Subject: Shared laboratory refrigerator with lockers

We supply hospital pharmacies and university laboratories. Several groups often share one refrigerator, and reagents and medicines go missing. We want an upright laboratory refrigerator with eight lockers behind one lockable main door. We expect to sell 1,000 a year.

Each locker must open separately. Users won't carry keys, but a manager must be able to open any locker. Each must take eight sample boxes, 133 mm square and 52 mm high, stacked two deep and four high. We also need one shared shelf for bottles up to 150 mm tall. Every level carries 20 kg of contents.

The contents must stay between 2 and 10 °C in a 30 °C room. Our rooms have no floor drain. Supply is 115 V, 60 Hz from a NEMA 5-15 outlet, at no more than 200 W. The refrigerant's global warming potential must be below 150. The building monitor needs a 12.7 mm probe port and a volt-free alarm contact. The alarm must also sound when the power fails.

The main door must close itself from any angle, open to at least 110 degrees, and need no more than 60 N at the handle to break its seal. Some rooms have a wall on the left and others on the right, so our fitters must be able to rehang it on site.

The footprint is at most 700 mm wide and 750 mm deep, handle included. It has to pass upright through a 2,030 mm doorway. Our two-man trolley is limited to 120 kg. It must not tip on a 10 degree slope with all its doors open. Staff wipe everything with detergent or 70% ethanol.

We can pay 1,900 dollars each, ex works. Please tell us what you would build.

**Design reasoning**

**What governs the design**

Eight closed lockers block the natural air movement that an ordinary refrigerator relies on. The other hard demands are a door that changes sides, water with nowhere to drain, and a price that must carry its tooling over 1,000 cabinets a year.

**Eight lockers in a 600 mm cabinet**

1. *Four boxes, each split into two lockers.* The boxes stand on shelves at 310 mm pitch. A single stack of eight would have a pitch of 155 mm. Even a cabinet 200 mm taller, at the doorway's limit, would give only (1,240 + 200) / 8 = 180 mm, and four sample boxes need 208 mm. Two abreast, each locker is about 280 mm high inside, and its doorway is over 190 mm wide with the door open.

2. *Separate boxes on wire shelves.* Each box is 481 x 387 x 284 mm, in 0.8 mm steel. Four screws hold it to slotted uprights, so it comes out for cleaning. The fifth shelf is the shared one, with 179 mm below the lamp.

3. *Shelf strength.* A loaded box weighs about 280 N. The load overhangs the rear clips by 135 mm: 0.36 N/mm x 135² / 2 = 3,300 N mm a side, or 155 MPa in 6 mm rod. The rod is therefore S355.

4. *Mechanical combination locks with a master key.* Electronic locks would need batteries or wiring across eight moving doors in damp air. A quarter turn swings the tongue 9 mm behind a 2 mm steel mullion.

**Keeping closed boxes cold**

5. *46 mm walls of rigid foam between steel sheets.* With about 4.0 m² of mean surface, 45 mm of foam at 0.023 W/mK and 25 K across it, 4.0 x 0.023 x 25 / 0.045 = 51 W leaks in. The door has only 39 mm of foam, which adds about 2 W. Walls of 60 mm would save about 12 W, but take 28 mm from the lockers' width. PVC strips separate the warm shell from the cold liner round the opening.

6. *Forced air.* Two 120 mm fans push air down through a finned coil in a rear duct. Four rows of slots, one behind each box, deliver it. The slots lie between the boxes' own vents, so the cold jets don't blow straight at the samples.

7. *Compressor at the bottom rear, under a step in the liner.* On the roof it would fit under the doorway, but it would put 7.2 kg about 1.9 m up, which is wrong for the tilt test. It runs on isobutane, with a warming potential of about 3. The condenser is steel tube and wire on the back, without a fan to clean.

8. *Defrost water evaporates.* A trough under the coil drains through the rear wall to a tray of about one litre. The hot discharge pipe dips into the tray. The hose ends 19 mm above the tray's floor, so water deeper than that seals it against room air.

**A door that shuts itself on either side**

9. *Two upright pins and a torsion spring.* The spring has 3.5 mm wire, 16.5 mm mean diameter and 55 turns. Its rate is 206,000 x 3.5⁴ / (64 x 16.5 x 55) = 532 N mm/rad. Half a turn of preload gives 1.7 N m shut, and 2.9 N m at 135 degrees. At the handle, 569 mm from the pivot, that is 3 to 5 N. A rising hinge that stored the same 5.4 J would lift the 16 kg door 34 mm, and there are only 4 mm above it.

10. *Both corners are prepared.* Rails, grille, hinge plate and door have holes on both sides. The door has two top bushes and two spring tubes, but one spring. The key lock sits on the centreline of the fixed fascia and drops its tongue into the door's top, so it serves both hands unchanged.

11. *A solid stop.* A 4 mm plate under the door lands flat on a hexagon post. If someone leans on the open door with 60 N at the handle, the post sees 60 x 569 / 20 = 1,700 N. The post and pivot pin are therefore C45 steel, held through both walls of the base rail.

**Power and alarm**

12. *12 V inside the cabinet.* Fans and lamp run on 12 V, and mains wiring stays outside the cold space. A relay is held in while there is power and the controller is healthy. When it drops, its one changeover contact signals to the building monitor, volt-free. A transistor on the alarm board, until then held off by the coil's voltage, sounds the buzzer, from a battery if need be.

**Making it at 1,000 a year**

The price decides this: folded sheet needs no large press tools. A moulded liner would have fewer seams, but its large tool would be spread over too few cabinets.

- Shell, liner, door, hood and brackets: laser-cut, folded, mostly powder-coated. Holes keep clear of the bends.
- Grille, duct, uprights and locker panels: turret-punched, with repeated slot shapes.
- Tapping plates (52 a cabinet), shelf clips (20) and lock tongues (9): blanked in dies, because these quantities repay them.
- Shelves and condenser: bent rod or tube with cut wire, resistance-welded.
- Opening strips, gasket and its retainers: extruded and mitred.
- Pins, post and spring anchors: turned from bar.
- Base rails and the front feet's brackets: cut from one size of steel tube.
- Handle: extruded aluminium, bowed, milled and tapped.
- Trough and top bushes: injection-moulded. Tray: vacuum-formed.
- Bought: compressor, drier, fans, lamp, controller, locks, switches, feet, power supply, relay, buzzer and fasteners.

**Order of assembly**

1. Weld and coat shell and liner. Set the liner in with its suction line and capillary, fit the strips and sleeves, and foam the cabinet in a fixture.
2. Seal the liner's floor seams. Fit coil and trough. The coil's two joints are pressed, so no flame is needed inside the cabinet.
3. Fit the compressor on its plate, the drain, feet, condenser and tray. Braze, evacuate and charge.
4. Fit probes, duct, hood with fans, lamp and uprights, then shelves and lockers from the bottom up.
5. Fit the grille and stop post. Build and foam the door, wind its pivot pin half a turn, lower it into the rail, and fit the hinge plate.
6. Wire the top, fit the cover, and test earthing and cooling.

**Check against the brief**

- Eight lockers, code and master key: met.
- Eight sample boxes each: met; 208 mm of stack in about 280 mm, 266 mm in about 360 mm of depth.
- Bottles of 150 mm: met on the front 320 mm of the shelf's 415 mm, with 179 mm; the hood slopes down at the rear, where only shorter ones fit.
- 20 kg a level: met in the shelf frames by calculation, at 155 of the steel's 355 MPa; the clips are to be load-tested.
- 2 to 10 °C in a 30 °C room: to be tested.
- No floor drain: tray fitted; evaporation rate to be tested.
- 115 V outlet, 200 W: met, rated 160 W; compressor, controller and power supply take 120 + 3 + 15 = 138 W before the supply's losses.
- Warming potential: met, about 3 against 150. Isobutane burns, so the charge, estimated at 75 g, needs a safety check: whether a leak at the coil can ignite at the fans or lamp has to be worked out before release.
- Probe port: met, 12.7 mm bore. Alarm contact and alarm on power failure: to be tested; relay and buzzer sit on the alarm board, beside the battery; the transistor that switches the buzzer isn't drawn yet.
- Self-closing: to be tested; the spring still gives 1.7 N m at the shut position.
- Opening angle: met, 135 degrees against 110.
- Seal breakaway of 60 N: estimated at 42 N, to be tested.
- Either hand: to be tested. The holes are there, but with the hinges on the left the spring is loaded in its unwinding direction, and the fitter must preload it with a spanner. Its stress that way must be worked out first, or a left-hand spring supplied.
- Footprint: met, about 603 x 685 mm over port plug, handle and rear cable, against 700 x 750 mm. Doorway: met, 1,832 mm over the cover's screws, which leaves 198 mm for the trolley.
- 120 kg: **missed**, at about 126 kg. Steel lockers and a steel liner, chosen for security and low tooling, cause this. Two locker boxes, about 8 kg each, would have to be carried in separately and screwed in on site, which leaves 126 - 2 x 8 = 110 kg on the trolley. This stays open until you tell us whether you accept it; if not, the steelwork must lose 6 kg.
- 10 degree slope: met forward by calculation, not yet shown sideways, and to be tested before release. Forward, it is worst when the main door stands square to the front, the lockers are open, and only the two top levels are loaded. The cabinet's own centre of mass is then about 199 mm behind its face and 895 mm up. With the loads it is (126 x 199 + 20 x 184 + 20 x 150) / 166 = 191 mm behind the face and (126 x 895 + 20 x 1,349 + 20 x 1,629) / 166 = 1,038 mm up. The slope carries it 1,038 x tan 10° = 183 mm forward, to 8 mm behind the face. Feet in the rails, behind the stop post and 25 mm behind the face, would miss this by 17 mm. The front feet therefore stand 30 mm ahead of the face, on short tubes welded beside the rails, with 38 mm to spare. Sideways, the main door at 135 degrees holds its 16 kg 485 mm from the middle, which moves the whole by 16 x 485 / 166 = 47 mm, and the slope adds 183 mm. The line from front to rear foot lies 267 mm out there, which leaves 37 mm. If both loads stand 120 mm toward the hinges, they take 40 x 120 / 166 = 29 mm of it and leave 8 mm. A third load there, one box lower, leaves 267 - (16 x 485 + 60 x 120) / 186 - 183 = 4 mm, too little on calculated masses. The stop must therefore move toward 110 degrees, which wins up to 16 x 104 / 186 = 9 mm, and the test must include this case.
- Wiping with detergent or ethanol: coated steel and sealed floor seams; the coating, the polycarbonate lamp and controller and the polystyrene trough are to be tested.
- 1,900 dollars: not costed; material, bought parts, labour and tooling have to be added up before we can offer it. Folded sheet, bought mechanical locks and shared left and right parts serve it.

design.py (build123d, millimetres) builds the pieces and their assembly, and ends with product, the parts list, where each made piece names the folder of its shop programs. Its other words: bodies: what moves as one, the first standing still; joins: how the copies of a body hold; joints: a tree, each at 0 in the pose drawn; holds_by: the pair that keeps a setting, or hand, or load; loose: taken away before the rest moves; stops: copies that meet at the end of a range; followers: pushed along until they touch; springs: their two ends; cables: drawn only; order: each copy with the way it comes from, and how far; show: about six seconds of the product at work; bends: pressed aside as the other moves; in_place: wound, tied or threaded where it sits; carries: the load of its use; yearly: how many are made in a year; spec: the ratings, loads, sizes and flows of such a product; turn: leaves its place by turning. Part 1 of 3:

FILE: design.py
"""Upright laboratory refrigerator with eight lockers.

The cabinet's front face is y = 0. Panels and pipes that occur once share the cabinet's origin.
"""
from itertools import pairwise
from math import asin, cos, degrees, radians, sin, tan

from build123d import *


# Cabinet
THIN, PANEL, STIFF, PLATE = 0.6, 0.8, 1.0, 3.0  # sheet gauges
WIDTH, DEPTH, HEIGHT = 600, 527, 1829
WALL, FACE, LAP, SEAM = 46, 30, 20, 0.3  # foamed wall, steel face under the gasket; weld lap and gap
CORNER_R = 2  # inside the long upright bends
Z_BASE, Z_FLOOR, Z_TOP = 92, 148, 1789
X_OUT = WIDTH / 2
X_IN, Y_LINER, Z_CEILING = X_OUT - WALL, DEPTH - WALL, Z_TOP - WALL
Y_STEP, Z_STEP = 305, 300  # step over the compressor
Y_BAY, BEAD = Y_STEP + WALL, 4  # front wall of the machine bay; sealant in the liner's seams
BREAKER, BARB, Y_LINER_EDGE, Y_BREAKER = WALL - FACE, 0.6, 20, 28  # plastic frame between shell and liner
RAIL_W, RAIL_H, RAIL_T, RAIL_Y = 30, 40, 3, (-50, DEPTH - 2)  # base rails
FOOT_Y, BRACKET_Y = (-30, 500), (RAIL_Y[0], 20)  # the front feet stand ahead of the face, so that the open cabinet doesn't tip
WELD_NUT_H, NUT_COLLAR = 8, 12.5  # weld nut DIN 929 M10
GRILLE_Z, GRILLE_TOP = 40, 102
VENTS, VENT_PITCH, VENT_W, VENT_H, VENT_Z = 33, 15.2, 5.5, 41, 69
FOAM_DENSITY = 40e-6  # g/mm3
FILL_PORTS, FILL_D, BREATHER_D = [(x, Y_BAY, 170) for x in (-150, 150)], 22, 3  # for the mixing head, and for the air that the foam drives out
BACK_BREATHERS, ROOF_BREATHERS = [(x, DEPTH, z) for x in (-270, 0, 270) for z in (900, 1750)], [(x, 110, Z_TOP) for x in (-275, 0, 275)]
SLEEVE_D, PORT_D = 15.9, 12.7  # 1/2 inch probe port
PORT = (X_OUT, DEPTH - 305, 1650)

# Door
Y_DOOR, Y_GASKET = -54, -12
GASKET_H = 12.6  # free, a little more than its gap; its magnet holds it on the shell
Z_DOOR, Z_DOOR_TOP = GRILLE_TOP + 5, Z_TOP - 4
DOOR_H, Z_DOOR_MID = Z_DOOR_TOP - Z_DOOR, (Z_DOOR + Z_DOOR_TOP) / 2
X_PIVOT, Y_PIVOT, SWING = 284, -33, 135  # rails, grille, hinge plate and door take the hinges on either side
X_BRACKET = X_PIVOT - RAIL_W  # front feet, beside the rails
PIN_D, PIN_L, COLLAR_AF, COLLAR_H, STUB_L, RELIEF = 8, 20, 13, 3, 13, (6.2, 2.5)
BUSH_D, TIGHT = 19, 0.08  # top bush
PIVOT_D, SHANK_L, SHOULDER_H, HEX_HOLE = 9.9, RAIL_H - RAIL_T, GRILLE_TOP - Z_BASE, COLLAR_AF + 0.2  # lower pin and stop post
BEARING_BORE, BEARING_D, BEARING_L, BEARING_FLANGE = 10, 12, 7, (18, 1)  # standard flanged bush
POST_Y, POST_H, STOP_T, BACKING_T = 24, 14.2, 4, 4  # the post stands behind the pivot
STOP_SCREWS = {1: (25, 85), -1: (40, 100)}  # from the pivot, for a right-hand and a left-hand door
CLOSER_TUBE, CLOSER_L, ANCHOR_L, ANCHOR_HEAD, FORK_W, FORK_L = (24, 1.5), 227, 12, 8, 4.5, 9
SPRING_D, SPRING_R, SPRING_PITCH, SPRING_TURNS, PRELOAD, TANG_TIP = 3.5, 8.25, 4, 55, 180, 4.5
TANG_ANGLE = degrees(asin(SPRING_D / (SPRING_R - SPRING_D)))
TANG_ROOT, SPRING_ANGLE = (SPRING_R - SPRING_D) * cos(radians(TANG_ANGLE)), 360 * SPRING_TURNS - 2 * TANG_ANGLE
SPRING_L, Z_SPRING = SPRING_PITCH * SPRING_ANGLE / 360, GRILLE_TOP + PIN_L - FORK_L + SPRING_D / 2
HANDLE_L, HANDLE_W, HANDLE_T, HANDLE_OUT, HANDLE_R, HANDLE_EDGE = 457, 28, 15, 45, 640, 2.5
X_HANDLE, Z_HANDLE = -285, 965
HANDLE_PITCH, HANDLE_TAP, HANDLE_DRILL, ACCESS_D = 400, 8, 10.3, 9.5  # its screws are reached under the gasket
X_REED, REED_D = -200, 9.5  # door switch

# Fascia
Z_PANEL, X_CONTROL, X_ROCKERS = 1809.5, 101, (187, 220)
CONTROL_CUT, ROCKER_CUT = (71, 29), (13, 19.3)  # standard panel openings
CONTROL_D, ROCKER_D = 60, 17
KEYS, KEY_SIZE = [(28, -4.5), (28, 4.5), (35, 0)], (5, 6)
X_DISPLAY, DISPLAY_SIZE, INDICATORS = 6, (30, 16), [(-27, z) for z in (-8, 0, 8)]
KEY_TRAVEL, ROCKER_SWING = 0.5, 24
STEM_D, STEM_L, PLUNGER_D, PLUNGER_L = 4.6, 9.5, 3, 4  # the rocker's stem, and the plunger's shank in it
BLADE_W, BLADE_T, BLADE_TILT, BLADE_DEPTH = 4, 0.5, 10, 11.5  # contact blade, below the rocker's axle
ROCKER_SPRING = {"wire": 0.4, "outer": 2.8, "coils": 11, "free": 11, "fitted": 8, "rate": 1.7}
NOSE_REACH = (BLADE_DEPTH * cos(radians(BLADE_TILT)) - PLUNGER_D / 2) / cos(radians(ROCKER_SWING / 2 + BLADE_TILT))
PLUNGER_LIFT, Z_PLUNGER = NOSE_REACH + PLUNGER_D / 2 - BLADE_DEPTH, PLUNGER_L - NOSE_REACH
Y_STEM_STOP = STEM_L * sin(radians(ROCKER_SWING / 2)) + STEM_D / 2 * cos(radians(ROCKER_SWING / 2))

# Shelves and lockers
SHELVES, SHELF_Z, SHELF_PITCH, SHELF_FRONT, SHELF_BACK = 5, 308, 310, 13, 428
ROD_D, WIRE_D, WIRES, WIRE_PITCH, X_ROD = 6, 3, 36, 13, 237
PILASTER_Y, PILASTER_W, PILASTER_D, PILASTER_L = (65, 285), 22, 12, 1574
SLOTS, SLOT_PITCH, SLOT_W, SLOT_H = 50, SHELF_PITCH / 10, 10, 8
SPACER = (7.1, 4.9)  # in the pilaster at each screw: outside, bore
CLIP_T, CLIP_W, CLIP_R = 1.5, 9.4, 0.75
WIRE_L, BRACE_D, BRACE_Y = SHELF_BACK - SHELF_FRONT + 2, 8, (170, 270)
HALF_FRAME = [(0.1, SHELF_BACK - 4), (X_ROD, SHELF_BACK - 4), (X_ROD, 45), (X_IN - 1, SHELF_FRONT)]  # butt-welded at the back, wider ahead of the pilasters
SHELF_FRAME = HALF_FRAME + [(-x, y) for x, y in HALF_FRAME[::-1]], (ROD_D, None), 8
SHELF_BRACE = [(ROD_D / 2 - X_ROD, BRACE_Y[0]), *[(X_ROD - (ROD_D + BRACE_D) / 2, y) for y in BRACE_Y], (ROD_D / 2 - X_ROD, BRACE_Y[1])], (BRACE_D, None), 12
X_PILASTER = X_IN - PILASTER_D
Z_PILASTER = SHELF_Z - ROD_D / 2 - CLIP_T + SLOT_H / 2 + 20.5 * SLOT_PITCH
LOCKER_W, LOCKER_D, LOCKER_H, Y_LOCKER = 481, 387, 284, 33
LEAF_H, LEAF_GAP, LEAF_EDGE, LEAF_SWING = 280, 3, 6, 92  # locker doors; their hinge side stops on the front edge of the tub's wall
LEAF_T, LEAF_D, MULLION, STRIKE_T, WASHER_T = 1.2, 14, 25, 2, 0.8
X_PINTLE, Y_PINTLE, PINTLE_D, PINTLE_L, PINTLE_HEAD = 234, 9, 4, LOCKER_H + 2.5, (7, 1.5)
Y_LEAF_STOP = Y_PINTLE + LEAF_EDGE * sin(radians(LEAF_SWING)) - (Y_PINTLE - 2 * LEAF_T) * cos(radians(LEAF_SWING))
WAVE_H, Z_WAVE = 0.5, PANEL + WASHER_T + LEAF_T  # wave washer, squeezed between the door's lower flange and the pintle's clip
X_BUMPER, BUMPER_D, BUMPER_SQUEEZE = 14, 10, 1  # inside the door; it meets the mullion before the door's edge does
BUMPER_H = LEAF_D - LEAF_T + BUMPER_SQUEEZE
X_KNOB, KNOB_D, KNOB_H, ROSE_T = 50, 55, 25, 4
DETENT_R, BALL_D, DIMPLE_D = 19, 5, 4  # a ball in the knob drops into a 90 degree dimple of the lock's rose at each end of the turn
DETENT_SPRING = {"wire": 0.6, "outer": 4.8, "coils": 10, "free": 20, "fitted": 13, "rate": 1.5}
Z_BALL = ROSE_T - DIMPLE_D / 2 + BALL_D / 2 / sin(radians(45))
BALL_LIFT = ROSE_T + BALL_D / 2 - Z_BALL
Z_BALL_SEAT = Z_BALL + BALL_D / 2 * cos(asin((DETENT_SPRING["outer"] - 2 * DETENT_SPRING["wire"]) / BALL_D))  # where the spring's end bears on the ball
WHEEL_D, WHEEL_W = 12, 4.6
WHEELS = [(x, z, KNOB_H - 5) for x in (-12, 12) for z in (-7, 7)]
BARREL_D, BARREL_AF, SQUARE = 19, 16, 7  # standard cam lock hole and drive
TONGUE_L, TONGUE_W, TONGUE_T, TONGUE_R = 34, 16, 3, 5
KNOB_GRIP, KEY_GRIP = LEAF_D + STRIKE_T + PANEL + 0.7, 20  # from the lock's panel to its tongue
SHELF_LEVELS = [SHELF_Z + i * SHELF_PITCH for i in range(SHELVES)]
LOCKER_LEVELS = [z + ROD_D / 2 + WIRE_D for z in SHELF_LEVELS[:-1]]
LOCKER_FIXINGS = [Z_PILASTER + k * SLOT_PITCH for k in (-16, -6, 4, 14)]
PILASTER_FIXINGS = [Z_PILASTER + k * SLOT_PITCH for k in (-25, 25)]

# Air path
Y_DUCT, X_DUCT, Z_HOOD, HOOD_LIP, HOOD_SLOPE = 432, 238, 1618, 18, 42
Y_HOOD = Y_DUCT - PANEL - (Z_CEILING - PANEL - Z_HOOD) / tan(radians(HOOD_SLOPE))
X_FAN, FAN_SIZE, FAN_T, FAN_PITCH, FAN_FLANGE = 124, 120, 25, 105, 4  # standard 120 mm fan
GUARD_RINGS, GUARD_SLOT = (20, 31, 42, 53), 6
LAMP_X, LAMP_Y = (-232, 195), 62
FAN_WATTS, LAMP_WATTS = 2, 3
OUTLETS, OUTLET_PITCH = 14, 30  # a row behind each locker, between its vents

# Refrigerant circuit
FINS, FIN_PITCH, FIN_T, FIN_D = 126, 3, 0.2, 24
PASSES, PASS_PITCH, Y_COIL, Z_COIL = 6, 32, 468, 1504
X_COIL, X_LINES, SOCKET = (FINS - 1) * FIN_PITCH / 2 + FIN_T / 2, 222, 7
PASS_Z = [(i - (PASSES - 1) / 2) * PASS_PITCH for i in range(PASSES)]
LARGE, SMALL, STEEL, CAPILLARY = (8, 0.75), (6.35, 0.7), (4.76, 0.7), (2, 0.7)  # tubes: outside, wall
Y_PIPES, Y_CONDENSER = 540, 561
LOOPS, LOOP_PITCH, X_LOOP, Z_CONDENSER = 19, 60, 240, 1620
COOL_WIRES, COOL_PITCH, COOL_D, COOL_L = 63, 6, 2, (LOOPS - 1) * LOOP_PITCH + 20
Z_BAY = Z_BASE - RAIL_H
BAY_Y, BAY_T = (360, 480), 2
COMPRESSOR, MOUNT_PITCH, MOUNT_H = Vector(20, 425, Z_BAY + 12), (170, 70), 12
Y_STUB, Z_STUB, X_STUB = 520, 180, 40
DRIER, DRIER_L = Vector(X_LINES, Y_STUB, 150), 90

# Condensate
X_DRAIN, Z_DRAIN, DRAIN_OUT, HOSE_BORE, HOSE_Z = -170, 1347, 6, 9.5, (72, 1333)  # the hose ends under the water in the tray
TROUGH_L, TROUGH_D, TROUGH_T, TROUGH_FALL, TROUGH_RIM, TROUGH_TOP, SPOUT_L = 462, 31, 2, 18, 27, 43, 12  # heights from the drain's axis
TRAY, TRAY_SIZE, TRAY_RIM, FORM_T = Vector(-185, 462, Z_BAY), (150, 190, 45), 6, 1.2
TRAY_FOOT, TRAY_FOOT_Y = (80, 20, 3), 50  # drops into a slot of the compressor plate

# Electrics
UNITS = {"Power supply": ((-20, 200, Z_TOP), (80, 52, 28)), "Terminal block": ((130, 200, Z_TOP), (70, 24, 18)),
         "Battery": ((-190, 330, Z_TOP), (56, 30, 20)), "Junction box": ((215, 420, Z_BAY), (64, 90, 45))}
BOARD, BOARD_SIZE, BOARD_PITCH, BOARD_T = Vector(-20, 330, Z_TOP + 7), (90, 60), (82, 52), 1.6
RELAY, BUZZER, X_ALARM = (19, 15.5, 15.3), (14, 8), 18  # on the board, to both sides of its middle
TERMINALS = {"J1": (-25, -23), "J2": (25, 23), "J3": (8, -23), "J4": (25, -23), "J5": (-22, 23), "J6": (3, 23)}  # on the board
EARTH, CONDUITS = Vector(200, 250, Z_TOP), [Vector(190, 455, Z_TOP), Vector(LAMP_X[1], LAMP_Y, Z_TOP)]
COVER_EARTH, X_MUTE = Vector(70, DEPTH - STIFF, Z_PANEL), 108  # earth stud and battery switch
X_HARNESS, HARNESS_D, SADDLE_FOOT = 247, 8, 13
LEAD_HOLES = [Vector(x, y) for x in (-2.2, 2.2) for y in (-2.2, 2.2)]  # in the grommet of fans and probes
X_GLAND, X_CONTACTS, CONTACTS_CUT, PLUG = 235, 150, (36, 16), Vector(100, 548, 0)

# Fixings: where each screw enters the piece that holds its thread
PILOT, CLEAR, TOOTHED_T = 2.8, 3.9, 0.6  # holes for tapping screws of 3.5; toothed washer M5
TAP_L, TAP_W, TAP_T = 64, 16, 1.5  # plate welded behind thin sheet at each tapping screw
SIDES = (-1, 1)
GRILLE_SCREWS = [(x, -7, GRILLE_TOP - PANEL) for x in (-225, 0, 225)]  # clear of the foot brackets
LIP_SCREWS = [(x, Y_DUCT, Z_HOOD - 10) for x in (-228, 0, 228)]
HOOD_SCREWS = [(x, Y_HOOD - 11, Z_CEILING) for x in (-228, 0, 228)]
LAMP_SCREWS = [(x, LAMP_Y, Z_CEILING) for x in (-200, 150)]
DUCT_SCREWS = [(s * (X_DUCT + 8), Y_LINER, z) for s in SIDES for z in (340, 960, 1590)]
COIL_SCREWS = [(s * (X_COIL + 11), Y_LINER, Z_COIL + z) for s in SIDES for z in (-104, 104)]
TROUGH_SCREWS = [(s * 140, Y_LINER, Z_DRAIN + TROUGH_TOP - 8) for s in SIDES]
PROBE_SCREWS = [(x, Y_LINER, 1715) for x in (0, 40)]
REAR_SCREWS = [(s * (X_LOOP + 31), DEPTH, Z_CONDENSER - (k + 0.5) * LOOP_PITCH) for s in SIDES for k in (2, LOOPS - 3)]
CABLE_SADDLES, HOSE_SADDLES = [(X_HARNESS, DEPTH, z) for z in (330, 1000, 1680)], [(X_DRAIN, DEPTH, z) for z in (290, 800)]
SADDLE_SCREWS = [(x + SADDLE_FOOT, y, z) for x, y, z in CABLE_SADDLES + HOSE_SADDLES]
HINGE_SCREWS = [(x, 25, Z_TOP) for x in (-280, -200, 200, 280)]
COVER_SCREWS = [(s * 250, y, Z_TOP) for s in SIDES for y in (70, 480)]
BAY_SCREWS = [(s * X_PIVOT, y, Z_BAY) for s in SIDES for y in (BAY_Y[0] + 20, BAY_Y[1] - 20)]
MOUNTS = [(COMPRESSOR.X + s * MOUNT_PITCH[0] / 2, COMPRESSOR.Y + t * MOUNT_PITCH[1] / 2, Z_BAY) for s in SIDES for t in SIDES]
BOARD_SCREWS = [(BOARD.X + s * BOARD_PITCH[0] / 2, BOARD.Y + t * BOARD_PITCH[1] / 2, Z_TOP) for s in SIDES for t in SIDES]
UNIT_SCREWS = [(x + s * (size[0] / 2 + 6), y, z) for (x, y, z), size in UNITS.values() for s in SIDES]

# Pipe runs: corners, tube, bend radius
Z_IN, Z_OUT, DRAIN = Z_COIL + PASS_Z[0], Z_COIL + PASS_Z[-1], (X_DRAIN, DEPTH, Z_DRAIN)
X_ENDS, X_RISER = X_COIL + SOCKET + 2, -X_LOOP - 12
SERPENTINE = [(X_LOOP * (-1) ** i, Y_CONDENSER, Z_CONDENSER - (i + k) * LOOP_PITCH) for i in range(LOOPS - 1) for k in (0, 1)]
HAIRPIN = [(x, 0, z * PASS_PITCH / 2) for x, z in ((X_ENDS, -1), (-X_COIL - 22, -1), (-X_COIL - 22, 1), (X_ENDS, 1))], LARGE, PASS_PITCH / 2
RETURN_BEND = [(x, 0, z * PASS_PITCH / 2) for x, z in ((-SOCKET, -1), (22, -1), (22, 1), (-SOCKET, 1))], SMALL, PASS_PITCH / 2
SUCTION, CAPILLARY_RUN = [  # side by side in the foam: down the back wall, under the step, and out into the machine bay
    ([(X_ENDS - SOCKET, Y_COIL, top), *[(X_LINES, y, z) for y, z in (
        (Y_COIL, top), (DEPTH - WALL / 2 - off, top), (DEPTH - WALL / 2 - off, Z_STEP - WALL / 2 + off),
        (Y_BAY - WALL / 2 - off, Z_STEP - WALL / 2 + off), (Y_BAY - WALL / 2 - off, low), (end, low))]], tube, Y_LINER - Y_COIL)
    for tube, top, off, low, end in ((SMALL, Z_OUT, 0, Z_STUB, Y_BAY + 100), (CAPILLARY, Z_IN, (SMALL[0] + CAPILLARY[0]) / 2, DRIER.Z, DRIER.Y - DRIER_L + SOCKET))]
X_SUCTION, X_DISCHARGE, COUPLINGS = COMPRESSOR.X + X_STUB, COMPRESSOR.X - X_STUB, [  # the condenser is two lengths of 6 m
    Vector(X_RISER, Y_CONDENSER, 240), Vector(40 - X_LOOP, Y_CONDENSER, SERPENTINE[15][2])]
SUCTION_LOOP = [Vector(SUCTION[0][-1]) - (0, SOCKET, 0), (X_LINES, Y_PIPES, Z_STUB), (X_SUCTION, Y_PIPES, Z_STUB), (X_SUCTION, Y_STUB - SOCKET, Z_STUB)], LARGE, 12
DISCHARGE_LOOP = [(X_DISCHARGE, Y_STUB - SOCKET, Z_STUB), (X_DISCHARGE, Y_PIPES, Z_STUB),  # dips into the drip tray and evaporates its water
                  *[(TRAY.X + x, Y_PIPES, z) for x, z in ((45, Z_STUB), (45, Z_BAY + 9), (-45, Z_BAY + 9), (-45, 130))],
                  (X_RISER, Y_CONDENSER, Z_STUB), COUPLINGS[0]], STEEL, 12
UPPER_COIL = [COUPLINGS[0], (X_RISER, Y_CONDENSER, Z_CONDENSER), *SERPENTINE[:16], COUPLINGS[1]], STEEL, LOOP_PITCH / 2
LOWER_COIL = [COUPLINGS[1], *SERPENTINE[16:], (DRIER.X, Y_CONDENSER, SERPENTINE[-1][2]), (DRIER.X, Y_CONDENSER, DRIER.Z),
              DRIER - (0, SOCKET, 0)], STEEL, LOOP_PITCH / 2

# Extruded sections: (inward from the frame's edge, toward the viewer)
BREAKER_SECTION = [(0, 0), (BREAKER, 0), (BREAKER, -Y_LINER_EDGE), (BREAKER - THIN, -Y_LINER_EDGE), (BREAKER - THIN, -Y_BREAKER), (13.9, -Y_BREAKER),
                   (13.9, -1.5), (1.5, -1.5), (1.5, -8), (0, -8), (0, -4), (-BARB, -1.6), (-BARB, -1.1), (0, -1.1)],
RETAINER_SECTION = [(THIN, 0), (23.5, 0), (23.5, 1.5), (21.5, 1.5), (21.5, 6.5), (28.5, 6.5), (28.5, 1.5), (26.5, 1.5), (26.5, 0), (48, 0),
                    (48, 1.5), (30, 1.5), (30, 8), (20, 8), (20, 1.5), (2.1, 1.5), (2.1, 6), (THIN, 6)],
GASKET_SECTION = ([(9, 0), (23.6, 0), (23.6, 1.5), (22.3, 1.5), (22.3, 2.2), (24.3, 5), (25.7, 5), (27.7, 2.2), (27.7, 1.5), (26.4, 1.5), (26.4, 0), (36, 0),
                   (36, -1.2), (28, -1.2), (33, -4.8), (28, -8.4), (28, -GASKET_H), (17, -GASKET_H), (17, -8.4), (12, -4.8), (17, -1.2), (9, -1.2)],
                  [(17.9, -8.9), (27.1, -8.9), (27.1, 0.5 - GASKET_H), (17.9, 0.5 - GASKET_H)],
                  [(17.8, -1.2), (27.2, -1.2), (32.2, -4.8), (27.2, -8.4), (17.8, -8.4), (12.8, -4.8)])
MAGNET_SECTION = [(18, -9), (27, -9), (27, 0.6 - GASKET_H), (18, 0.6 - GASKET_H)],
OPENING = (2 * (X_OUT - FACE), Z_CEILING - Z_FLOOR + 2 * BREAKER)
BREAKER_L = [side - 2 * BARB for side in OPENING]

X, Y, Z = Vector(1, 0, 0), Vector(0, 1, 0), Vector(0, 0, 1)
UP = (Align.CENTER, Align.CENTER, Align.MIN)
DOWN = (Align.CENTER, Align.CENTER, Align.MAX)
CUT = Mode.SUBTRACT
FACING = Rot(90, 0, 0)  # turns a piece's z toward the viewer
SLOPE = Pos(0, (Y_HOOD + Y_DUCT - PANEL) / 2, (Z_HOOD + Z_CEILING - PANEL) / 2) * Rot(-HOOD_SLOPE, 0, 0)
FASCIA = Pos(0, Y_DOOR, Z_PANEL) * FACING


# ---------------------------------------------------------------- features

def at(point, way, back=0):
    """A place whose z points along way, so far forward along it from the point, or back if negative."""
    return Plane(Vector(point) + way * back, z_dir=way).location


def block(x, y, z, mode=Mode.ADD):
    """A box between two values on each axis."""
    with Locations((min(x), min(y), min(z))):
        Box(*(abs(b - a) for a, b in (x, y, z)), align=Align.MIN, mode=mode)


def rod(d, z, mode=Mode.ADD):
    """A cylinder on the z axis between two heights."""
    with Locations((0, 0, min(z))):
        Cylinder(d / 2, abs(z[1] - z[0]), align=UP, mode=mode)


def holes(points, way, d, reach=5):
    """Round holes that reach so far to both sides of each point."""
    with Locations(*[at(p, way) for p in points]):
        Cylinder(d / 2, 2 * reach, mode=CUT)


def prism(plane, points, span):
    """A polygon in a main plane, extruded between two values of the third axis."""
    way = Vector(*map(abs, plane.z_dir))
    with BuildPart() as p:
        with BuildSketch(Plane(way * min(span), plane.x_dir, plane.z_dir)):
            Polygon(*points, align=None)
        extrude(amount=abs(span[1] - span[0]), dir=way)
    return p.part


def bent(plane, points, t, span, r=None):
    """A bent strip of sheet: the points follow one face, and the metal lies to their left."""
    face = [Vector(p) for p in points]
    left = [(b - a).normalized().rotate(Axis.Z, 90) for a, b in pairwise(face)]
    back = [p + (a + b) * t / (1 + a.dot(b)) for p, a, b in zip(face, left[:1] + left, left + left[-1:])]
    way = Vector(*map(abs, plane.z_dir))
    with BuildPart() as strip:
        with BuildSketch(Plane(way * min(span), plane.x_dir, plane.z_dir)) as section:
            Polygon(*face, *back[::-1], align=None)
            for p, q, (a, b) in zip(face[1:], back[1:], pairwise(left)):
                inner, outer = (q, p) if a.cross(b).Z > 0 else (p, q)
                fillet(section.vertices().sort_by_distance(inner)[0], r or t)
                fillet(section.vertices().sort_by_distance(outer)[0], (r or t) + t)
        extrude(amount=abs(span[1] - span[0]), dir=way)
    return strip.part


def vee(a, b, base, tip):
    """The outer face of a U from a to b, with the metal inside."""
    points = [(a, tip), (a, base), (b, base), (b, tip)]
    return points if tip > base else points[::-1]


def pan(w, d, h, t, r=None):
    """A tray on z = 0 with four flanges."""
    corner = t + (r or t)
    with BuildPart() as p:
        add(bent(Plane.XZ, vee(-w / 2, w / 2, 0, h), t, (corner - d / 2, d / 2 - corner), r))
        add(bent(Plane.YZ, vee(-d / 2, d / 2, 0, h), t, (corner - w / 2, w / 2 - corner), r))
    return p.part


def double_d(d, flats, z):
    """A round with two flats, which keys a part against turning."""
    with BuildPart() as p:
        rod(d, z)
        block((-flats / 2, flats / 2), (-d, d), z, Mode.INTERSECT)
    return p.part


def hexagon(flats, z):
    with BuildPart() as p:
        with BuildSketch(Plane.XY.offset(z[0])):
            RegularPolygon(flats / 2, 6, major_radius=False)
        extrude(amount=z[1] - z[0])
    return p.part


def mitred(section, length):
    """One side of a frame, along x."""
    with BuildPart() as p:
        add(prism(Plane.YZ, section[0], (-length / 2 - 5, length / 2 + 5)))
        for hollow in section[1:]:
            add(prism(Plane.YZ, hollow, (-length, length)), mode=CUT)
        add(prism(Plane.XY, [(-length / 2 - 5, -5), (length / 2 + 5, -5), (0, length / 2)], (-50, 50)), mode=Mode.INTERSECT)
    return p.part


def frame(y, z, across, turns):
    """The places of two opposite sides of an upright frame."""
    return [Pos(0, y, z) * FACING * Rot(0, 0, a) * Pos(0, -across / 2) for a in turns]


def pipe(corners, tube, radius):
    """A tube, or a rod if it has no wall, bent round its corners."""
    corners, (d, wall) = [Vector(p) for p in corners], tube
    with BuildPart() as p:
        with BuildLine():
            last = corners[0]
            for a, b, c in zip(corners, corners[1:], corners[2:]):
                u, v = (b - a).normalized(), (c - b).normalized()
                lead = radius * tan(radians(u.get_angle(v)) / 2)
                if (b - u * lead - last).length > 0.01:
                    Line(last, b - u * lead)
                last = TangentArc(b - u * lead, b + v * lead, tangent=u) @ 1
            Line(last, corners[-1])
        with BuildSketch(Plane(corners[0], z_dir=corners[1] - corners[0])):
            Circle(d / 2)
            if wall:
                Circle(d / 2 - wall, mode=CUT)
        sweep()
    return p.part


def wire(d, length, bore=0):
    """Cut rod or tube, along z from 0."""
    with BuildPart() as p:
        rod(d, (0, length))
        if bore:
            rod(bore, (0, length), CUT)
    return p.part


def coil(spring):
    """A compression spring at its fitted length."""
    return wire(spring["outer"], spring["fitted"], spring["outer"] - 2 * spring["wire"])


def turned(profile):
    """Points (radius, z) revolved about z."""
    with BuildPart() as p:
        with BuildSketch(Plane.XZ):
            Polygon(*profile, align=None)
        revolve(axis=Axis.Z)
    return p.part


def wall_fixings(x, levels):
    return [(s * x, y, z) for s in SIDES for y in PILASTER_Y for z in levels]


def make_screw(d, length, head_d, head_h, point=0.5):
    with BuildPart() as p:
        add(turned([(0, -length), (d / 2 - min(point, 0.4 * d), -length), (d / 2, point - length), (d / 2, 0), (head_d / 2, 0),
                    (head_d / 2, head_h / 2), (head_d / 3, head_h), (0, head_h)]))
        for a, b in ((d / 2.2, 0.4), (0.4, d / 2.2)):
            block((-a, a), (-b, b), (head_h / 2, head_h), CUT)
    return p.part


def make_tapping(length):
    return make_screw(3.5, length, 6.6, 2.9, 2.8)


def make_nut(d, flats, h):
    with BuildPart() as p:
        add(hexagon(flats, (0, h)))
        rod(d, (0, h), CUT)
    return p.part


def make_nyloc(d, flats, h, top):
    with BuildPart() as p:
        add(make_nut(d, flats, h))
        add(turned([(d / 2, h), (0.47 * flats, h), (0.4 * flats, top), (d / 2, top)]))
    return p.part


def make_weld_nut():
    with BuildPart() as p:
        add(make_nut(10, 17, WELD_NUT_H))
        add(Pos(0, 0, -1.2) * wire(NUT_COLLAR - 0.1, 1.2, 10))
    return p.part


def make_clinch():
    return turned([(2.5, -0.9), (3.2, -0.9), (3.2, 0), (4.35, 0), (4.35, 2), (2.5, 2)])


# ---------------------------------------------------------------- cabinet

def make_side(hand):
    with BuildPart() as p:
        add(bent(Plane.XY, [(X_OUT - FACE, 0), (X_OUT, 0), (X_OUT, DEPTH - THIN), (X_OUT - LAP, DEPTH - THIN)], THIN, (Z_BASE, Z_TOP), CORNER_R))
        if hand > 0:
            holes([PORT], X, SLEEVE_D + 0.2)
        else:
            mirror(about=Plane.YZ, mode=Mode.REPLACE)
    return p.part


def make_roof():
    x, y = X_OUT - THIN, DEPTH - THIN
    with BuildPart() as p:
        add(bent(Plane.XZ, vee(-x, x, Z_TOP, Z_TOP - LAP), STIFF, (CORNER_R + STIFF, y - CORNER_R - STIFF)))
        add(bent(Plane.YZ, vee(0, y, Z_TOP, Z_TOP - FACE), STIFF, (FACE - X_OUT, X_OUT - FACE)))
        for points, d in ((HINGE_SCREWS, 6.4), (COVER_SCREWS, 7.1), (BOARD_SCREWS, 4.2), (UNIT_SCREWS[:6], PILOT), ([EARTH], 4), (CONDUITS, SLEEVE_D + 0.2),
                          (ROOF_BREATHERS, BREATHER_D)):
            holes(points, Z, d)
    return p.part


def make_bottom():
    x, y, z_step = X_OUT - THIN, DEPTH - THIN, Z_STEP - WALL
    with BuildPart() as p:
        add(bent(Plane.YZ, [(STIFF, Z_BASE + LAP), (STIFF, Z_BASE), (Y_BAY, Z_BASE), (Y_BAY, z_step), (y, z_step), (y, z_step + LAP)],
                 STIFF, (2 * STIFF - x, x - 2 * STIFF)))
        add(bent(Plane.XZ, vee(-x, x, Z_BASE, Z_BASE + LAP), STIFF, (3 * STIFF + 3, Y_BAY - LAP - 1)))
        add(bent(Plane.XY, vee(-x, x, Y_BAY, Y_BAY - LAP), STIFF, (Z_BASE + 3, z_step - 3)))
        add(bent(Plane.XZ, vee(-x, x, z_step, z_step + LAP), STIFF, (Y_BAY + 5, y - 5)))
        for s in SIDES:  # clears the sides' rear flanges
            block((s * (X_OUT - LAP - SEAM), s * X_OUT), (y - 2 * STIFF, DEPTH), (z_step, z_step + LAP), CUT)
        holes(FILL_PORTS, Y, FILL_D)
        for corners, (d, _), _ in (SUCTION, CAPILLARY_RUN):
            holes([(X_LINES, Y_BAY, corners[-1][2])], Y, d + 1)
    return p.part


def make_fill_plug():
    r = FILL_D / 2 - 0.1
    return turned([(0, 1.5), (r + 1, 1.5), (r + 2, 0), (r, 0), (r, -STIFF - 0.05), (r + 0.5, -STIFF - 0.1), (r - 0.5, -5), (r - 1.5, -5), (r - 1.5, 0), (0, 0)])


def make_sill():
    z = GRILLE_TOP - PANEL
    with BuildPart() as p:
        add(bent(Plane.YZ, [(0, Z_FLOOR - BREAKER), (0, z), (-13, z)], STIFF, (FACE - X_OUT, X_OUT - FACE)))
        holes(GRILLE_SCREWS, Z, PILOT)
    return p.part


def make_back():
    with BuildPart() as p:
        block((2 - X_OUT, X_OUT - 2), (DEPTH - THIN, DEPTH), (Z_STEP - WALL, Z_TOP))
        holes([DRAIN], Y, SLEEVE_D + 0.2)
        holes(BACK_BREATHERS, Y, BREATHER_D)
        holes(REAR_SCREWS + SADDLE_SCREWS, Y, PILOT)
    return p.part


HEX_HOLES = (Y_PIVOT, Y_PIVOT + POST_Y)


def rail_tube(y):
    """The rails' steel tube between two depths."""
    with BuildPart() as p:
        with BuildSketch(Plane.XZ.offset(-y[0])):
            RectangleRounded(RAIL_W, RAIL_H, 2 * RAIL_T)
            RectangleRounded(RAIL_W - 2 * RAIL_T, RAIL_H - 2 * RAIL_T, RAIL_T, mode=CUT)
        extrude(amount=y[0] - y[1])
    return p.part


def make_rail():
    with BuildPart() as p:
        add(rail_tube(RAIL_Y))
        for point, d in rail_holes():
            holes([point], Z, d)
        with Locations(*[(0, y, RAIL_H / 2) for y in HEX_HOLES]):
            add(hexagon(HEX_HOLE, (-RAIL_T, 0)), mode=CUT)
    return p.part


def rail_holes():
    """Pivot pin and stop post pass both walls, keyed in the upper one; below are the rear foot and the rivet nuts of the compressor plate."""
    top, under = RAIL_H / 2, -RAIL_H / 2
    return [*[((0, y, z), d) for y in HEX_HOLES for z, d in ((top, COLLAR_AF), (under, PIN_D + 0.2))],
            ((0, FOOT_Y[1], under), NUT_COLLAR), *[((0, y, under), 7) for _, y, _ in BAY_SCREWS[:2]]]


def make_foot_bracket():
    """Takes a front foot beside the rail, whose front end is full of pivot pin and stop post."""
    with BuildPart() as p:
        add(rail_tube(BRACKET_Y))
        holes([(0, FOOT_Y[0], -RAIL_H / 2)], Z, NUT_COLLAR)
    return p.part


def make_foot():
    return turned([(0, 0), (15, 0), (15, 7), (8, 12), (5, 12), (5, 75), (0, 75)])


def make_liner():
    x, y = X_IN + THIN, Y_LINER + THIN
    with BuildPart() as p:
        add(bent(Plane.XY, vee(-x, x, y, Y_LINER_EDGE), THIN, (Z_FLOOR + THIN, Z_CEILING - THIN)))
        block((-x, x), (Y_STEP - THIN, y), (Z_FLOOR, Z_STEP + THIN), CUT)
        holes(WALL_SCREWS, X, PILOT)
        holes(DUCT_SCREWS + COIL_SCREWS + TROUGH_SCREWS + PROBE_SCREWS, Y, PILOT)
        holes([PORT], X, SLEEVE_D + 0.2, WALL + 1)
        holes([DRAIN], Y, SLEEVE_D + 0.2, WALL + 1)
        for corners, (d, _), _ in (SUCTION, CAPILLARY_RUN):
            holes([(X_LINES, Y_LINER, corners[0][2])], Y, d + 1)
    return p.part


def make_ceiling():
    x, y, z = X_IN + 2 * THIN, Y_LINER + 2 * THIN, Z_CEILING + THIN
    with BuildPart() as p:
        add(bent(Plane.YZ, [(y, z - LAP / 2), (y, z), (Y_LINER_EDGE, z)], THIN, (-X_IN, X_IN)))
        add(bent(Plane.XZ, vee(-x, x, z, z - LAP / 2), THIN, (Y_BREAKER + 2, Y_LINER)))
        holes(HOOD_SCREWS + LAMP_SCREWS, Z, PILOT)
        holes(CONDUITS, Z, SLEEVE_D + 0.2, WALL + 1)
    return p.part


def make_floor():
    x, y, y_step, z, z_step = X_IN + 2 * THIN, Y_LINER + 2 * THIN, Y_STEP + THIN, Z_FLOOR - THIN, Z_STEP - THIN
    with BuildPart() as p:
        add(bent(Plane.YZ, [(Y_LINER_EDGE, z), (y_step, z), (y_step, z_step), (y, z_step), (y, z_step + LAP / 2)], THIN, (-X_IN, X_IN)))
        add(bent(Plane.XZ, vee(-x, x, z, z + LAP / 2), THIN, (Y_BREAKER + 2, y_step - LAP / 2 - 1)))
        add(bent(Plane.XY, vee(-x, x, y_step, y_step - LAP / 2), THIN, (Z_FLOOR + 2, Z_STEP - 3)))
        add(bent(Plane.XZ, vee(-x, x, z_step, z_step + LAP / 2), THIN, (Y_STEP + 3, Y_LINER - 2)))
    return p.part


def make_sealant():
    """A cove of silicone along every seam of the liner's floor and step"""
    with BuildPart() as p:
        for z, span in ((Z_FLOOR, (Y_LINER_EDGE, Y_STEP)), (Z_STEP, (Y_STEP - BEAD, Y_LINER))):
            add(prism(Plane.XZ, [(X_IN, z), (X_IN, z + BEAD), (X_IN - BEAD, z)], span))
        add(prism(Plane.XY, [(X_IN, Y_STEP), (X_IN - BEAD, Y_STEP), (X_IN, Y_STEP - BEAD)], (Z_FLOOR, Z_STEP)))
        add(prism(Plane.YZ, [(Y_LINER, Z_STEP), (Y_LINER, Z_STEP + BEAD), (Y_LINER - BEAD, Z_STEP)], (0, X_IN)))
        mirror(about=Plane.YZ)
    return p.part


BREAKER_ENDS = frame(0, (Z_FLOOR + Z_CEILING) / 2, OPENING[1], (0, 180))
BREAKER_SIDES = frame(0, (Z_FLOOR + Z_CEILING) / 2, OPENING[0], (90, 270))
SLEEVES, DRAIN_TUBE = [at(PORT, -X), *[at(p, -Z) for p in CONDUITS]], at(DRAIN, Y, -WALL)


def behind(points, way):
    """Places of tapping plates on the far face of a thin sheet; their tails point to mid-height, or to the back."""
    return [Plane(Vector(p) + way * THIN, Y if way == Z else Z if p[2] < Z_DOOR_MID else -Z, way).location for p in points]


WALL_SCREWS = wall_fixings(X_IN, PILASTER_FIXINGS + LOCKER_FIXINGS)
PLATED = {
    "Liner-1": behind(WALL_SCREWS[:12], -X) + behind(WALL_SCREWS[12:], X) + behind(DUCT_SCREWS + COIL_SCREWS + TROUGH_SCREWS + PROBE_SCREWS, Y),
    "Liner ceiling-1": behind(HOOD_SCREWS + LAMP_SCREWS, Z),
    "Back-1": behind(REAR_SCREWS + SADDLE_SCREWS, -Y),
}
TAP_PLACES = [place for places in PLATED.values() for place in places]


def make_tapping_plate():
    with BuildPart() as p:
        with BuildSketch():
            with Locations(((TAP_L - TAP_W) / 2, 0)):
                RectangleRounded(TAP_L, TAP_W, 2)
            Circle(PILOT / 2, mode=CUT)
        extrude(amount=TAP_T)
    return p.part


def make_cabinet_foam():
    """Rigid polyurethane of 40 kg/m3, foamed between shell and liner."""
    x, y, top, base = X_OUT - THIN, DEPTH - THIN, Z_TOP - STIFF, Z_BASE + STIFF
    y_step, z_step = Y_BAY - STIFF, Z_STEP - WALL + STIFF
    with BuildPart() as p:
        add(prism(Plane.YZ, [(2, base), (y_step, base), (y_step, z_step), (y, z_step), (y, top), (2, top)], (-x, x)))
        for s in SIDES:  # room of the lapped flanges
            for z in ((base, Z_BASE + LAP), (z_step, z_step + LAP), (Z_TOP - LAP, top)):
                block((s * x, s * (x - 2 * STIFF)), (0, y), z, CUT)
            block((s * x, s * (x - 2 * STIFF)), (Y_BAY - LAP, Y_BAY), (base, z_step), CUT)
            block((s * x, s * (X_OUT - LAP)), (y - CORNER_R, y), (base, top), CUT)
            block((s * x, s * (x - CORNER_R)), (0, 2 * CORNER_R), (base, top), CUT)
        for z in ((z_step, z_step + LAP), (Z_TOP - FACE, top)):
            block((-x, x), (y - 2 * STIFF, y), z, CUT)
        block((-x, x), (0, 3 * STIFF), (base, Z_BASE + LAP), CUT)
        x, y, top, base = X_IN + THIN, Y_LINER + THIN, Z_CEILING + THIN, Z_FLOOR - THIN
        add(prism(Plane.YZ, [(0, base), (Y_STEP + THIN, base), (Y_STEP + THIN, Z_STEP - THIN), (y, Z_STEP - THIN), (y, top), (0, top)], (-x, x)), mode=CUT)
        for z, back in ((base, Y_STEP), (Z_STEP - THIN, y + THIN), (top - LAP / 2, y + THIN)):
            block((-x - THIN, x + THIN), (0, back), (z, z + LAP / 2), CUT)
        block((-x - THIN, x + THIN), (Y_STEP + THIN - LAP / 2, Y_STEP + THIN), (base, Z_STEP), CUT)
        for edge, deep in ((BREAKER + THIN, 8), (THIN + 1.5, Y_BREAKER)):  # room of the breakers
            block((-X_IN - edge, X_IN + edge), (0, deep), (Z_FLOOR - edge, Z_CEILING + edge), CUT)
        with Locations(*SLEEVES, DRAIN_TUBE):
            Cylinder(SLEEVE_D / 2, WALL, align=UP, mode=CUT)
        with Locations(*TAP_PLACES), Locations(((TAP_L - TAP_W) / 2, 0)):
            Box(TAP_L, TAP_W, TAP_T, align=UP, mode=CUT)
        add(pipe(SUCTION[0], (SMALL[0] + 0.2, None), SUCTION[2]), mode=CUT)
        with BuildSketch(Plane.YZ.offset(X_LINES)):  # room of the capillary and its solder
            with BuildLine():
                FilletPolyline(*[corner[1:] for corner in CAPILLARY_RUN[0][1:]], radius=CAPILLARY_RUN[2])
            trace(line_width=8)
        extrude(amount=CAPILLARY[0] / 2 + 0.1, both=True, mode=CUT)
        holes(FILL_PORTS, Y, FILL_D + 1)
        holes(HINGE_SCREWS, Z, 9, 10)
    return p.part


def make_bung(squeeze, *inside):
    """Rubber bung, tight in its sleeve."""
    r = PORT_D / 2 + squeeze
    return turned([(0, 2.5), *inside, (PORT_D / 2 - 0.35, -8), (r, -5), (r, 0), (11, 0), (11, 1.5), (10, 2.5)])


def make_port_plug():
    """A probe's lead pierces the skin in its middle, and the bore closes round it"""
    return make_bung(0.25, (0, 2), (1.2, 2), (1.25, 0), (5.2, 0), (5.2, -8))


def make_grommet(places, lead):
    """Squeezes each lead in a bore of its own."""
    with BuildPart() as p:
        add(make_bung(0.7, (0, -8)))
        holes(places, Z, lead - 0.4, 10)
    return p.part


def make_grille():
    r = 2 * PANEL
    with BuildPart() as p:
        add(bent(Plane.XY, vee(-X_OUT, X_OUT, Y_DOOR, -0.5), PANEL, (GRILLE_Z + r, GRILLE_TOP - r)))
        add(bent(Plane.YZ, [(-0.5, GRILLE_TOP), (Y_DOOR, GRILLE_TOP), (Y_DOOR, GRILLE_Z), (Y_DOOR + 18, GRILLE_Z)], PANEL, (r - X_OUT, X_OUT - r)))
        for s in SIDES:  # the foot flange leaves room for a spanner
            block((s * (X_BRACKET - 22), s * (X_OUT - r)), (Y_DOOR + 8, 0), (GRILLE_Z, GRILLE_Z + PANEL), CUT)
        with BuildSketch(Plane.XZ.offset(-Y_DOOR)):
            with Locations((0, VENT_Z)), GridLocations(VENT_PITCH, 0, VENTS, 1):
                SlotOverall(VENT_H, VENT_W, rotation=90)
        extrude(amount=-PANEL, mode=CUT)
        holes(GRILLE_SCREWS, Z, CLEAR)
        for s in SIDES:  # pivot pin and stop post
            holes([(s * X_PIVOT, Y_PIVOT, GRILLE_TOP)], Z, BEARING_FLANGE[0] + 1)
            block((s * X_PIVOT - 8.5, s * X_PIVOT + 8.5), (HEX_HOLES[1] - 7.5, 0), (GRILLE_TOP - r, GRILLE_TOP), CUT)
    return p.part


def make_cover():
    with BuildPart() as p:
        with Locations(Pos(0, (Y_DOOR + DEPTH) / 2, HEIGHT) * Rot(180, 0, 0)):
            add(pan(WIDTH, DEPTH - Y_DOOR, HEIGHT - Z_TOP, STIFF))
        block((-X_OUT, X_OUT), (Y_DOOR, Y_DOOR + STIFF), (Z_TOP, HEIGHT - 2 * STIFF))  # closes the front corners
        with BuildSketch(Plane(FASCIA)):
            with Locations((X_CONTROL, 0)):
                Rectangle(*CONTROL_CUT)
            with Locations(*[(x, 0) for x in X_ROCKERS]):
                Rectangle(*ROCKER_CUT)
        extrude(amount=-STIFF, mode=CUT)
        with Locations(FASCIA):
            add(double_d(16.2, 14.2, (-5, 5)), mode=CUT)
        with Locations((X_CONTACTS, DEPTH, Z_PANEL)):
            Box(CONTACTS_CUT[0], 5, CONTACTS_CUT[1], mode=CUT)
        holes([(X_GLAND, DEPTH, Z_PANEL)], Y, 16.2)
        with Locations((X_MUTE, DEPTH, Z_PANEL)):
            Box(ROCKER_CUT[0], 5, ROCKER_CUT[1], mode=CUT)
        holes([COVER_EARTH], Y, 4)
        holes(COVER_SCREWS, Z, 4.5, HEIGHT - Z_TOP)
        with BuildSketch(Plane.XZ.offset(-DEPTH)):  # vents for supply and buzzer
            with Locations((-110, Z_PANEL)), GridLocations(10, 0, 28, 1):
                SlotOverall(22, 4, rotation=90)
        extrude(amount=STIFF, mode=CUT)
    return p.part


# ---------------------------------------------------------------- door

Y_TONGUE = Y_DOOR + KEY_GRIP + TONGUE_T / 2
DOOR_ENDS = frame(Y_GASKET, Z_DOOR_MID, DOOR_H, (0, 180))
DOOR_SIDES = frame(Y_GASKET, Z_DOOR_MID, WIDTH, (90, 270))
HANDLE_SCREWS, HANDLE_PLUGS = [[(x, Y_DOOR, Z_HANDLE + s * HANDLE_PITCH / 2) for s in SIDES] for x in (X_HANDLE, -X_HANDLE)]
ACCESS_HOLES = [(s * (z - Z_DOOR_MID), X_OUT + x, 0) for x, _, z in HANDLE_SCREWS for s in SIDES]  # in a long retainer, either way up

STOP_TAPS = [(s * (X_PIVOT - x), Y_PIVOT) for s in SIDES for x in STOP_SCREWS[s]]
CLOSERS = [Pos(s * X_PIVOT, Y_PIVOT, Z_DOOR + THIN + BACKING_T) for s in SIDES]
CLOSER_BORE = CLOSER_TUBE[0] - 2 * CLOSER_TUBE[1]


def door_top_cuts(z):
    """Top bushes, switch magnet, and the slot that the lock's tongue swings into."""
    holes([(s * X_PIVOT, Y_PIVOT, z) for s in SIDES], Z, BUSH_D)
    holes([(X_REED, Y_PIVOT, z)], Z, 10.1)
    block((-TONGUE_W / 2 - 2, TONGUE_L - 4), (Y_TONGUE - 3, Y_TONGUE + 3), (z - 14, z + 5), CUT)


def make_door_skin():
    with BuildPart() as p:
        with Locations(Pos(0, Y_DOOR, Z_DOOR_MID) * Rot(-90, 0, 0)):
            add(pan(WIDTH, DOOR_H, Y_GASKET - Y_DOOR, THIN, CORNER_R))
        for s in SIDES:  # closes the corners
            block((s * X_OUT, s * (X_OUT - THIN)), (Y_DOOR + CORNER_R + 2 * THIN, Y_GASKET), (Z_DOOR, Z_DOOR_TOP))
        door_top_cuts(Z_DOOR_TOP)
        holes([place.position for place in CLOSERS], Z, CLOSER_BORE, 10)
        holes([(*tap, Z_DOOR) for tap in STOP_TAPS], Z, 4.5)
        holes(HANDLE_SCREWS + HANDLE_PLUGS, Y, 5.5)
    return p.part


def make_door_panel():
    with BuildPart() as p:
        Box(WIDTH - 72, DOOR_H - 72, THIN, align=UP)
    return p.part


def make_long_retainer():
    with BuildPart() as p:
        add(mitred(RETAINER_SECTION, DOOR_H))
        holes(ACCESS_HOLES, Z, ACCESS_D)
    return p.part


def make_top_backing():
    with BuildPart() as p:
        block((2 - X_OUT, X_OUT - 2), (Y_PIVOT - 18, Y_PIVOT + 14), (-PLATE, 0))
        door_top_cuts(0)
    return p.part


def make_bottom_backing(tapped=True):
    with BuildPart() as p:
        block((2 - X_OUT, X_OUT - 2), (Y_PIVOT - 18, Y_PIVOT + 14), (0, BACKING_T))
        holes([(s * X_PIVOT, Y_PIVOT) for s in SIDES], Z, CLOSER_BORE)
        if tapped:
            holes(STOP_TAPS, Z, 4)  # M4
    return p.part


def make_handle_backing():
    with BuildPart() as p:
        Box(25, HANDLE_PITCH + 60, PLATE, align=DOWN)
        holes([(0, s * HANDLE_PITCH / 2, 0) for s in SIDES], Z, 5.5)
    return p.part


def make_door_foam():
    x, low, high, y = X_OUT - THIN, Z_DOOR + THIN, Z_DOOR_TOP - THIN, Y_DOOR + THIN
    with BuildPart() as p:
        block((-x, x), (y, Y_GASKET - 8), (low, high))
        chamfer(p.faces().sort_by(Axis.Y)[0].edges(), CORNER_R)
        block((30 - X_OUT, X_OUT - 30), (Y_GASKET - 8, Y_GASKET - 1.5 - THIN), (Z_DOOR + 30, Z_DOOR_TOP - 30))
        for z in ((low, low + BACKING_T), (high - PLATE, high)):  # room of the backings
            block((-x, x), (y, Y_GASKET), z, CUT)
        for s in SIDES:
            block((s * x, s * (-X_HANDLE - 12.5)), (y, y + PLATE), (Z_HANDLE - HANDLE_PITCH / 2 - 30, Z_HANDLE + HANDLE_PITCH / 2 + 30), CUT)
            holes([(s * X_PIVOT, Y_PIVOT, Z_DOOR_TOP)], Z, 15, PIN_L + 4)
        door_top_cuts(Z_DOOR_TOP - 1)
        with Locations(*CLOSERS):
            Cylinder(CLOSER_TUBE[0] / 2, CLOSER_L + ANCHOR_HEAD, align=UP, mode=CUT)
        holes([(*tap, Z_DOOR) for tap in STOP_TAPS], Z, 5, 8)
        holes(HANDLE_SCREWS + HANDLE_PLUGS, Y, ACCESS_D, Y_GASKET - Y_DOOR)
    return p.part


def make_handle():
    """The bow lies along x, with its feet on z = 0 and its crown below."""
    with BuildPart() as p:
        with BuildSketch(Plane.YZ):
            with Locations((0, HANDLE_T / 2 - HANDLE_OUT)):
                RectangleRounded(HANDLE_W, HANDLE_T, HANDLE_EDGE)
        revolve(axis=Axis((0, 0, HANDLE_R - HANDLE_OUT), Y))
        block((-HANDLE_L / 2, HANDLE_L / 2), (-HANDLE_W, HANDLE_W), (-2 * HANDLE_OUT, 0), Mode.INTERSECT)
        with Locations(*[(s * HANDLE_PITCH / 2, 0) for s in SIDES]):  # M5
            add(turned([(0, 0), (2.5, 0), (2.5, -HANDLE_TAP), (2.1, -HANDLE_TAP), (2.1, 0.76 - HANDLE_DRILL), (0, -HANDLE_DRILL)]), mode=CUT)
    return p.part


def make_handle_plug():
    """Closes a hole that the handle takes on a left-hand door"""
    barb = -THIN - PLATE - 0.05
    return turned([(0, barb - 2), (2.4, barb - 2), (3.1, barb - 0.05), (2.7, barb), (2.7, 0), (4, 0), (3, 0.3), (0, 0.3)])


def make_hinge_pin():
    r, tip = PIN_D / 2, COLLAR_H + PIN_L
    with BuildPart() as p:
        add(turned([(0, -STUB_L), (r - 0.8, -STUB_L), (r, 0.8 - STUB_L), (r, -RELIEF[1]),  # M8
                    (RELIEF[0] / 2, -RELIEF[1]), (RELIEF[0] / 2, 0), (r, 0), (r, tip - 1), (r - 1, tip), (0, tip)]))
        add(hexagon(COLLAR_AF, (0, COLLAR_H)))
    return p.part


def make_post(height):
    """Stands on the rail's lower wall, where an M8 nut draws its hexagon down."""
    stub, end = PIN_D / 2, -SHANK_L - STUB_L
    with BuildPart() as p:
        add(turned([(0, end), (stub - 0.8, end), (stub, end + 0.8), (stub, -SHANK_L), (0, -SHANK_L)]))
        add(hexagon(COLLAR_AF, (-SHANK_L, height)))
    return p.part


def fork(length):
    """A journal whose slotted end takes a tang of the closer spring."""
    r = PIVOT_D / 2
    with BuildPart() as p:
        add(turned([(0, 0), (r, 0), (r, length - 0.5), (r - 0.5, length), (0, length)]))
        block((-r, r), (-FORK_W / 2, FORK_W / 2), (length - FORK_L, length), CUT)
    return p.part


def make_pivot_pin():
    with BuildPart() as p:
        add(make_post(SHOULDER_H))
        add(Pos(0, 0, SHOULDER_H) * fork(PIN_L))
    return p.part


def make_anchor():
    with BuildPart() as p:
        rod(CLOSER_TUBE[0], (-ANCHOR_HEAD, 0))
        add(fork(ANCHOR_L))
    return p.part


def make_closer_spring():
    with BuildPart() as tang:
        with BuildLine():
            straight = Line((-TANG_TIP, 0), (TANG_ROOT, 0))
            JernArc(straight @ 1, X, SPRING_D, 120)
        with BuildSketch(Plane.YZ.offset(-TANG_TIP)):
            Circle(SPRING_D / 2)
        sweep()
    with BuildPart() as p:
        add(Pos(0, 0, -SPRING_PITCH / 2) * wire(2 * SPRING_R + SPRING_D, SPRING_L + SPRING_PITCH, 2 * SPRING_R - SPRING_D))
        add([tang.part, Pos(0, 0, SPRING_L) * Rot(180, 0, 0) * tang.part])
    return p.part


def make_pivot_bearing():
    bore, r, (flange, t) = BEARING_BORE / 2, BEARING_D / 2 + 0.02, BEARING_FLANGE
    return turned([(bore, 0), (flange / 2, 0), (flange / 2, t), (r, t), (r, BEARING_L), (bore, BEARING_L)])


def make_top_bush():
    """Its flange limits the door's lift, and the hinge plate above keeps it from coming out."""
    r, bore = (BUSH_D + TIGHT) / 2, PIN_D / 2 + 0.1
    return turned([(r + 2, 1), (8, 1), (7.9, -3), (bore, -3), (bore, -11), (6, -11), (6.2, -5), (r, -5), (r, 0), (r + 2, 0)])
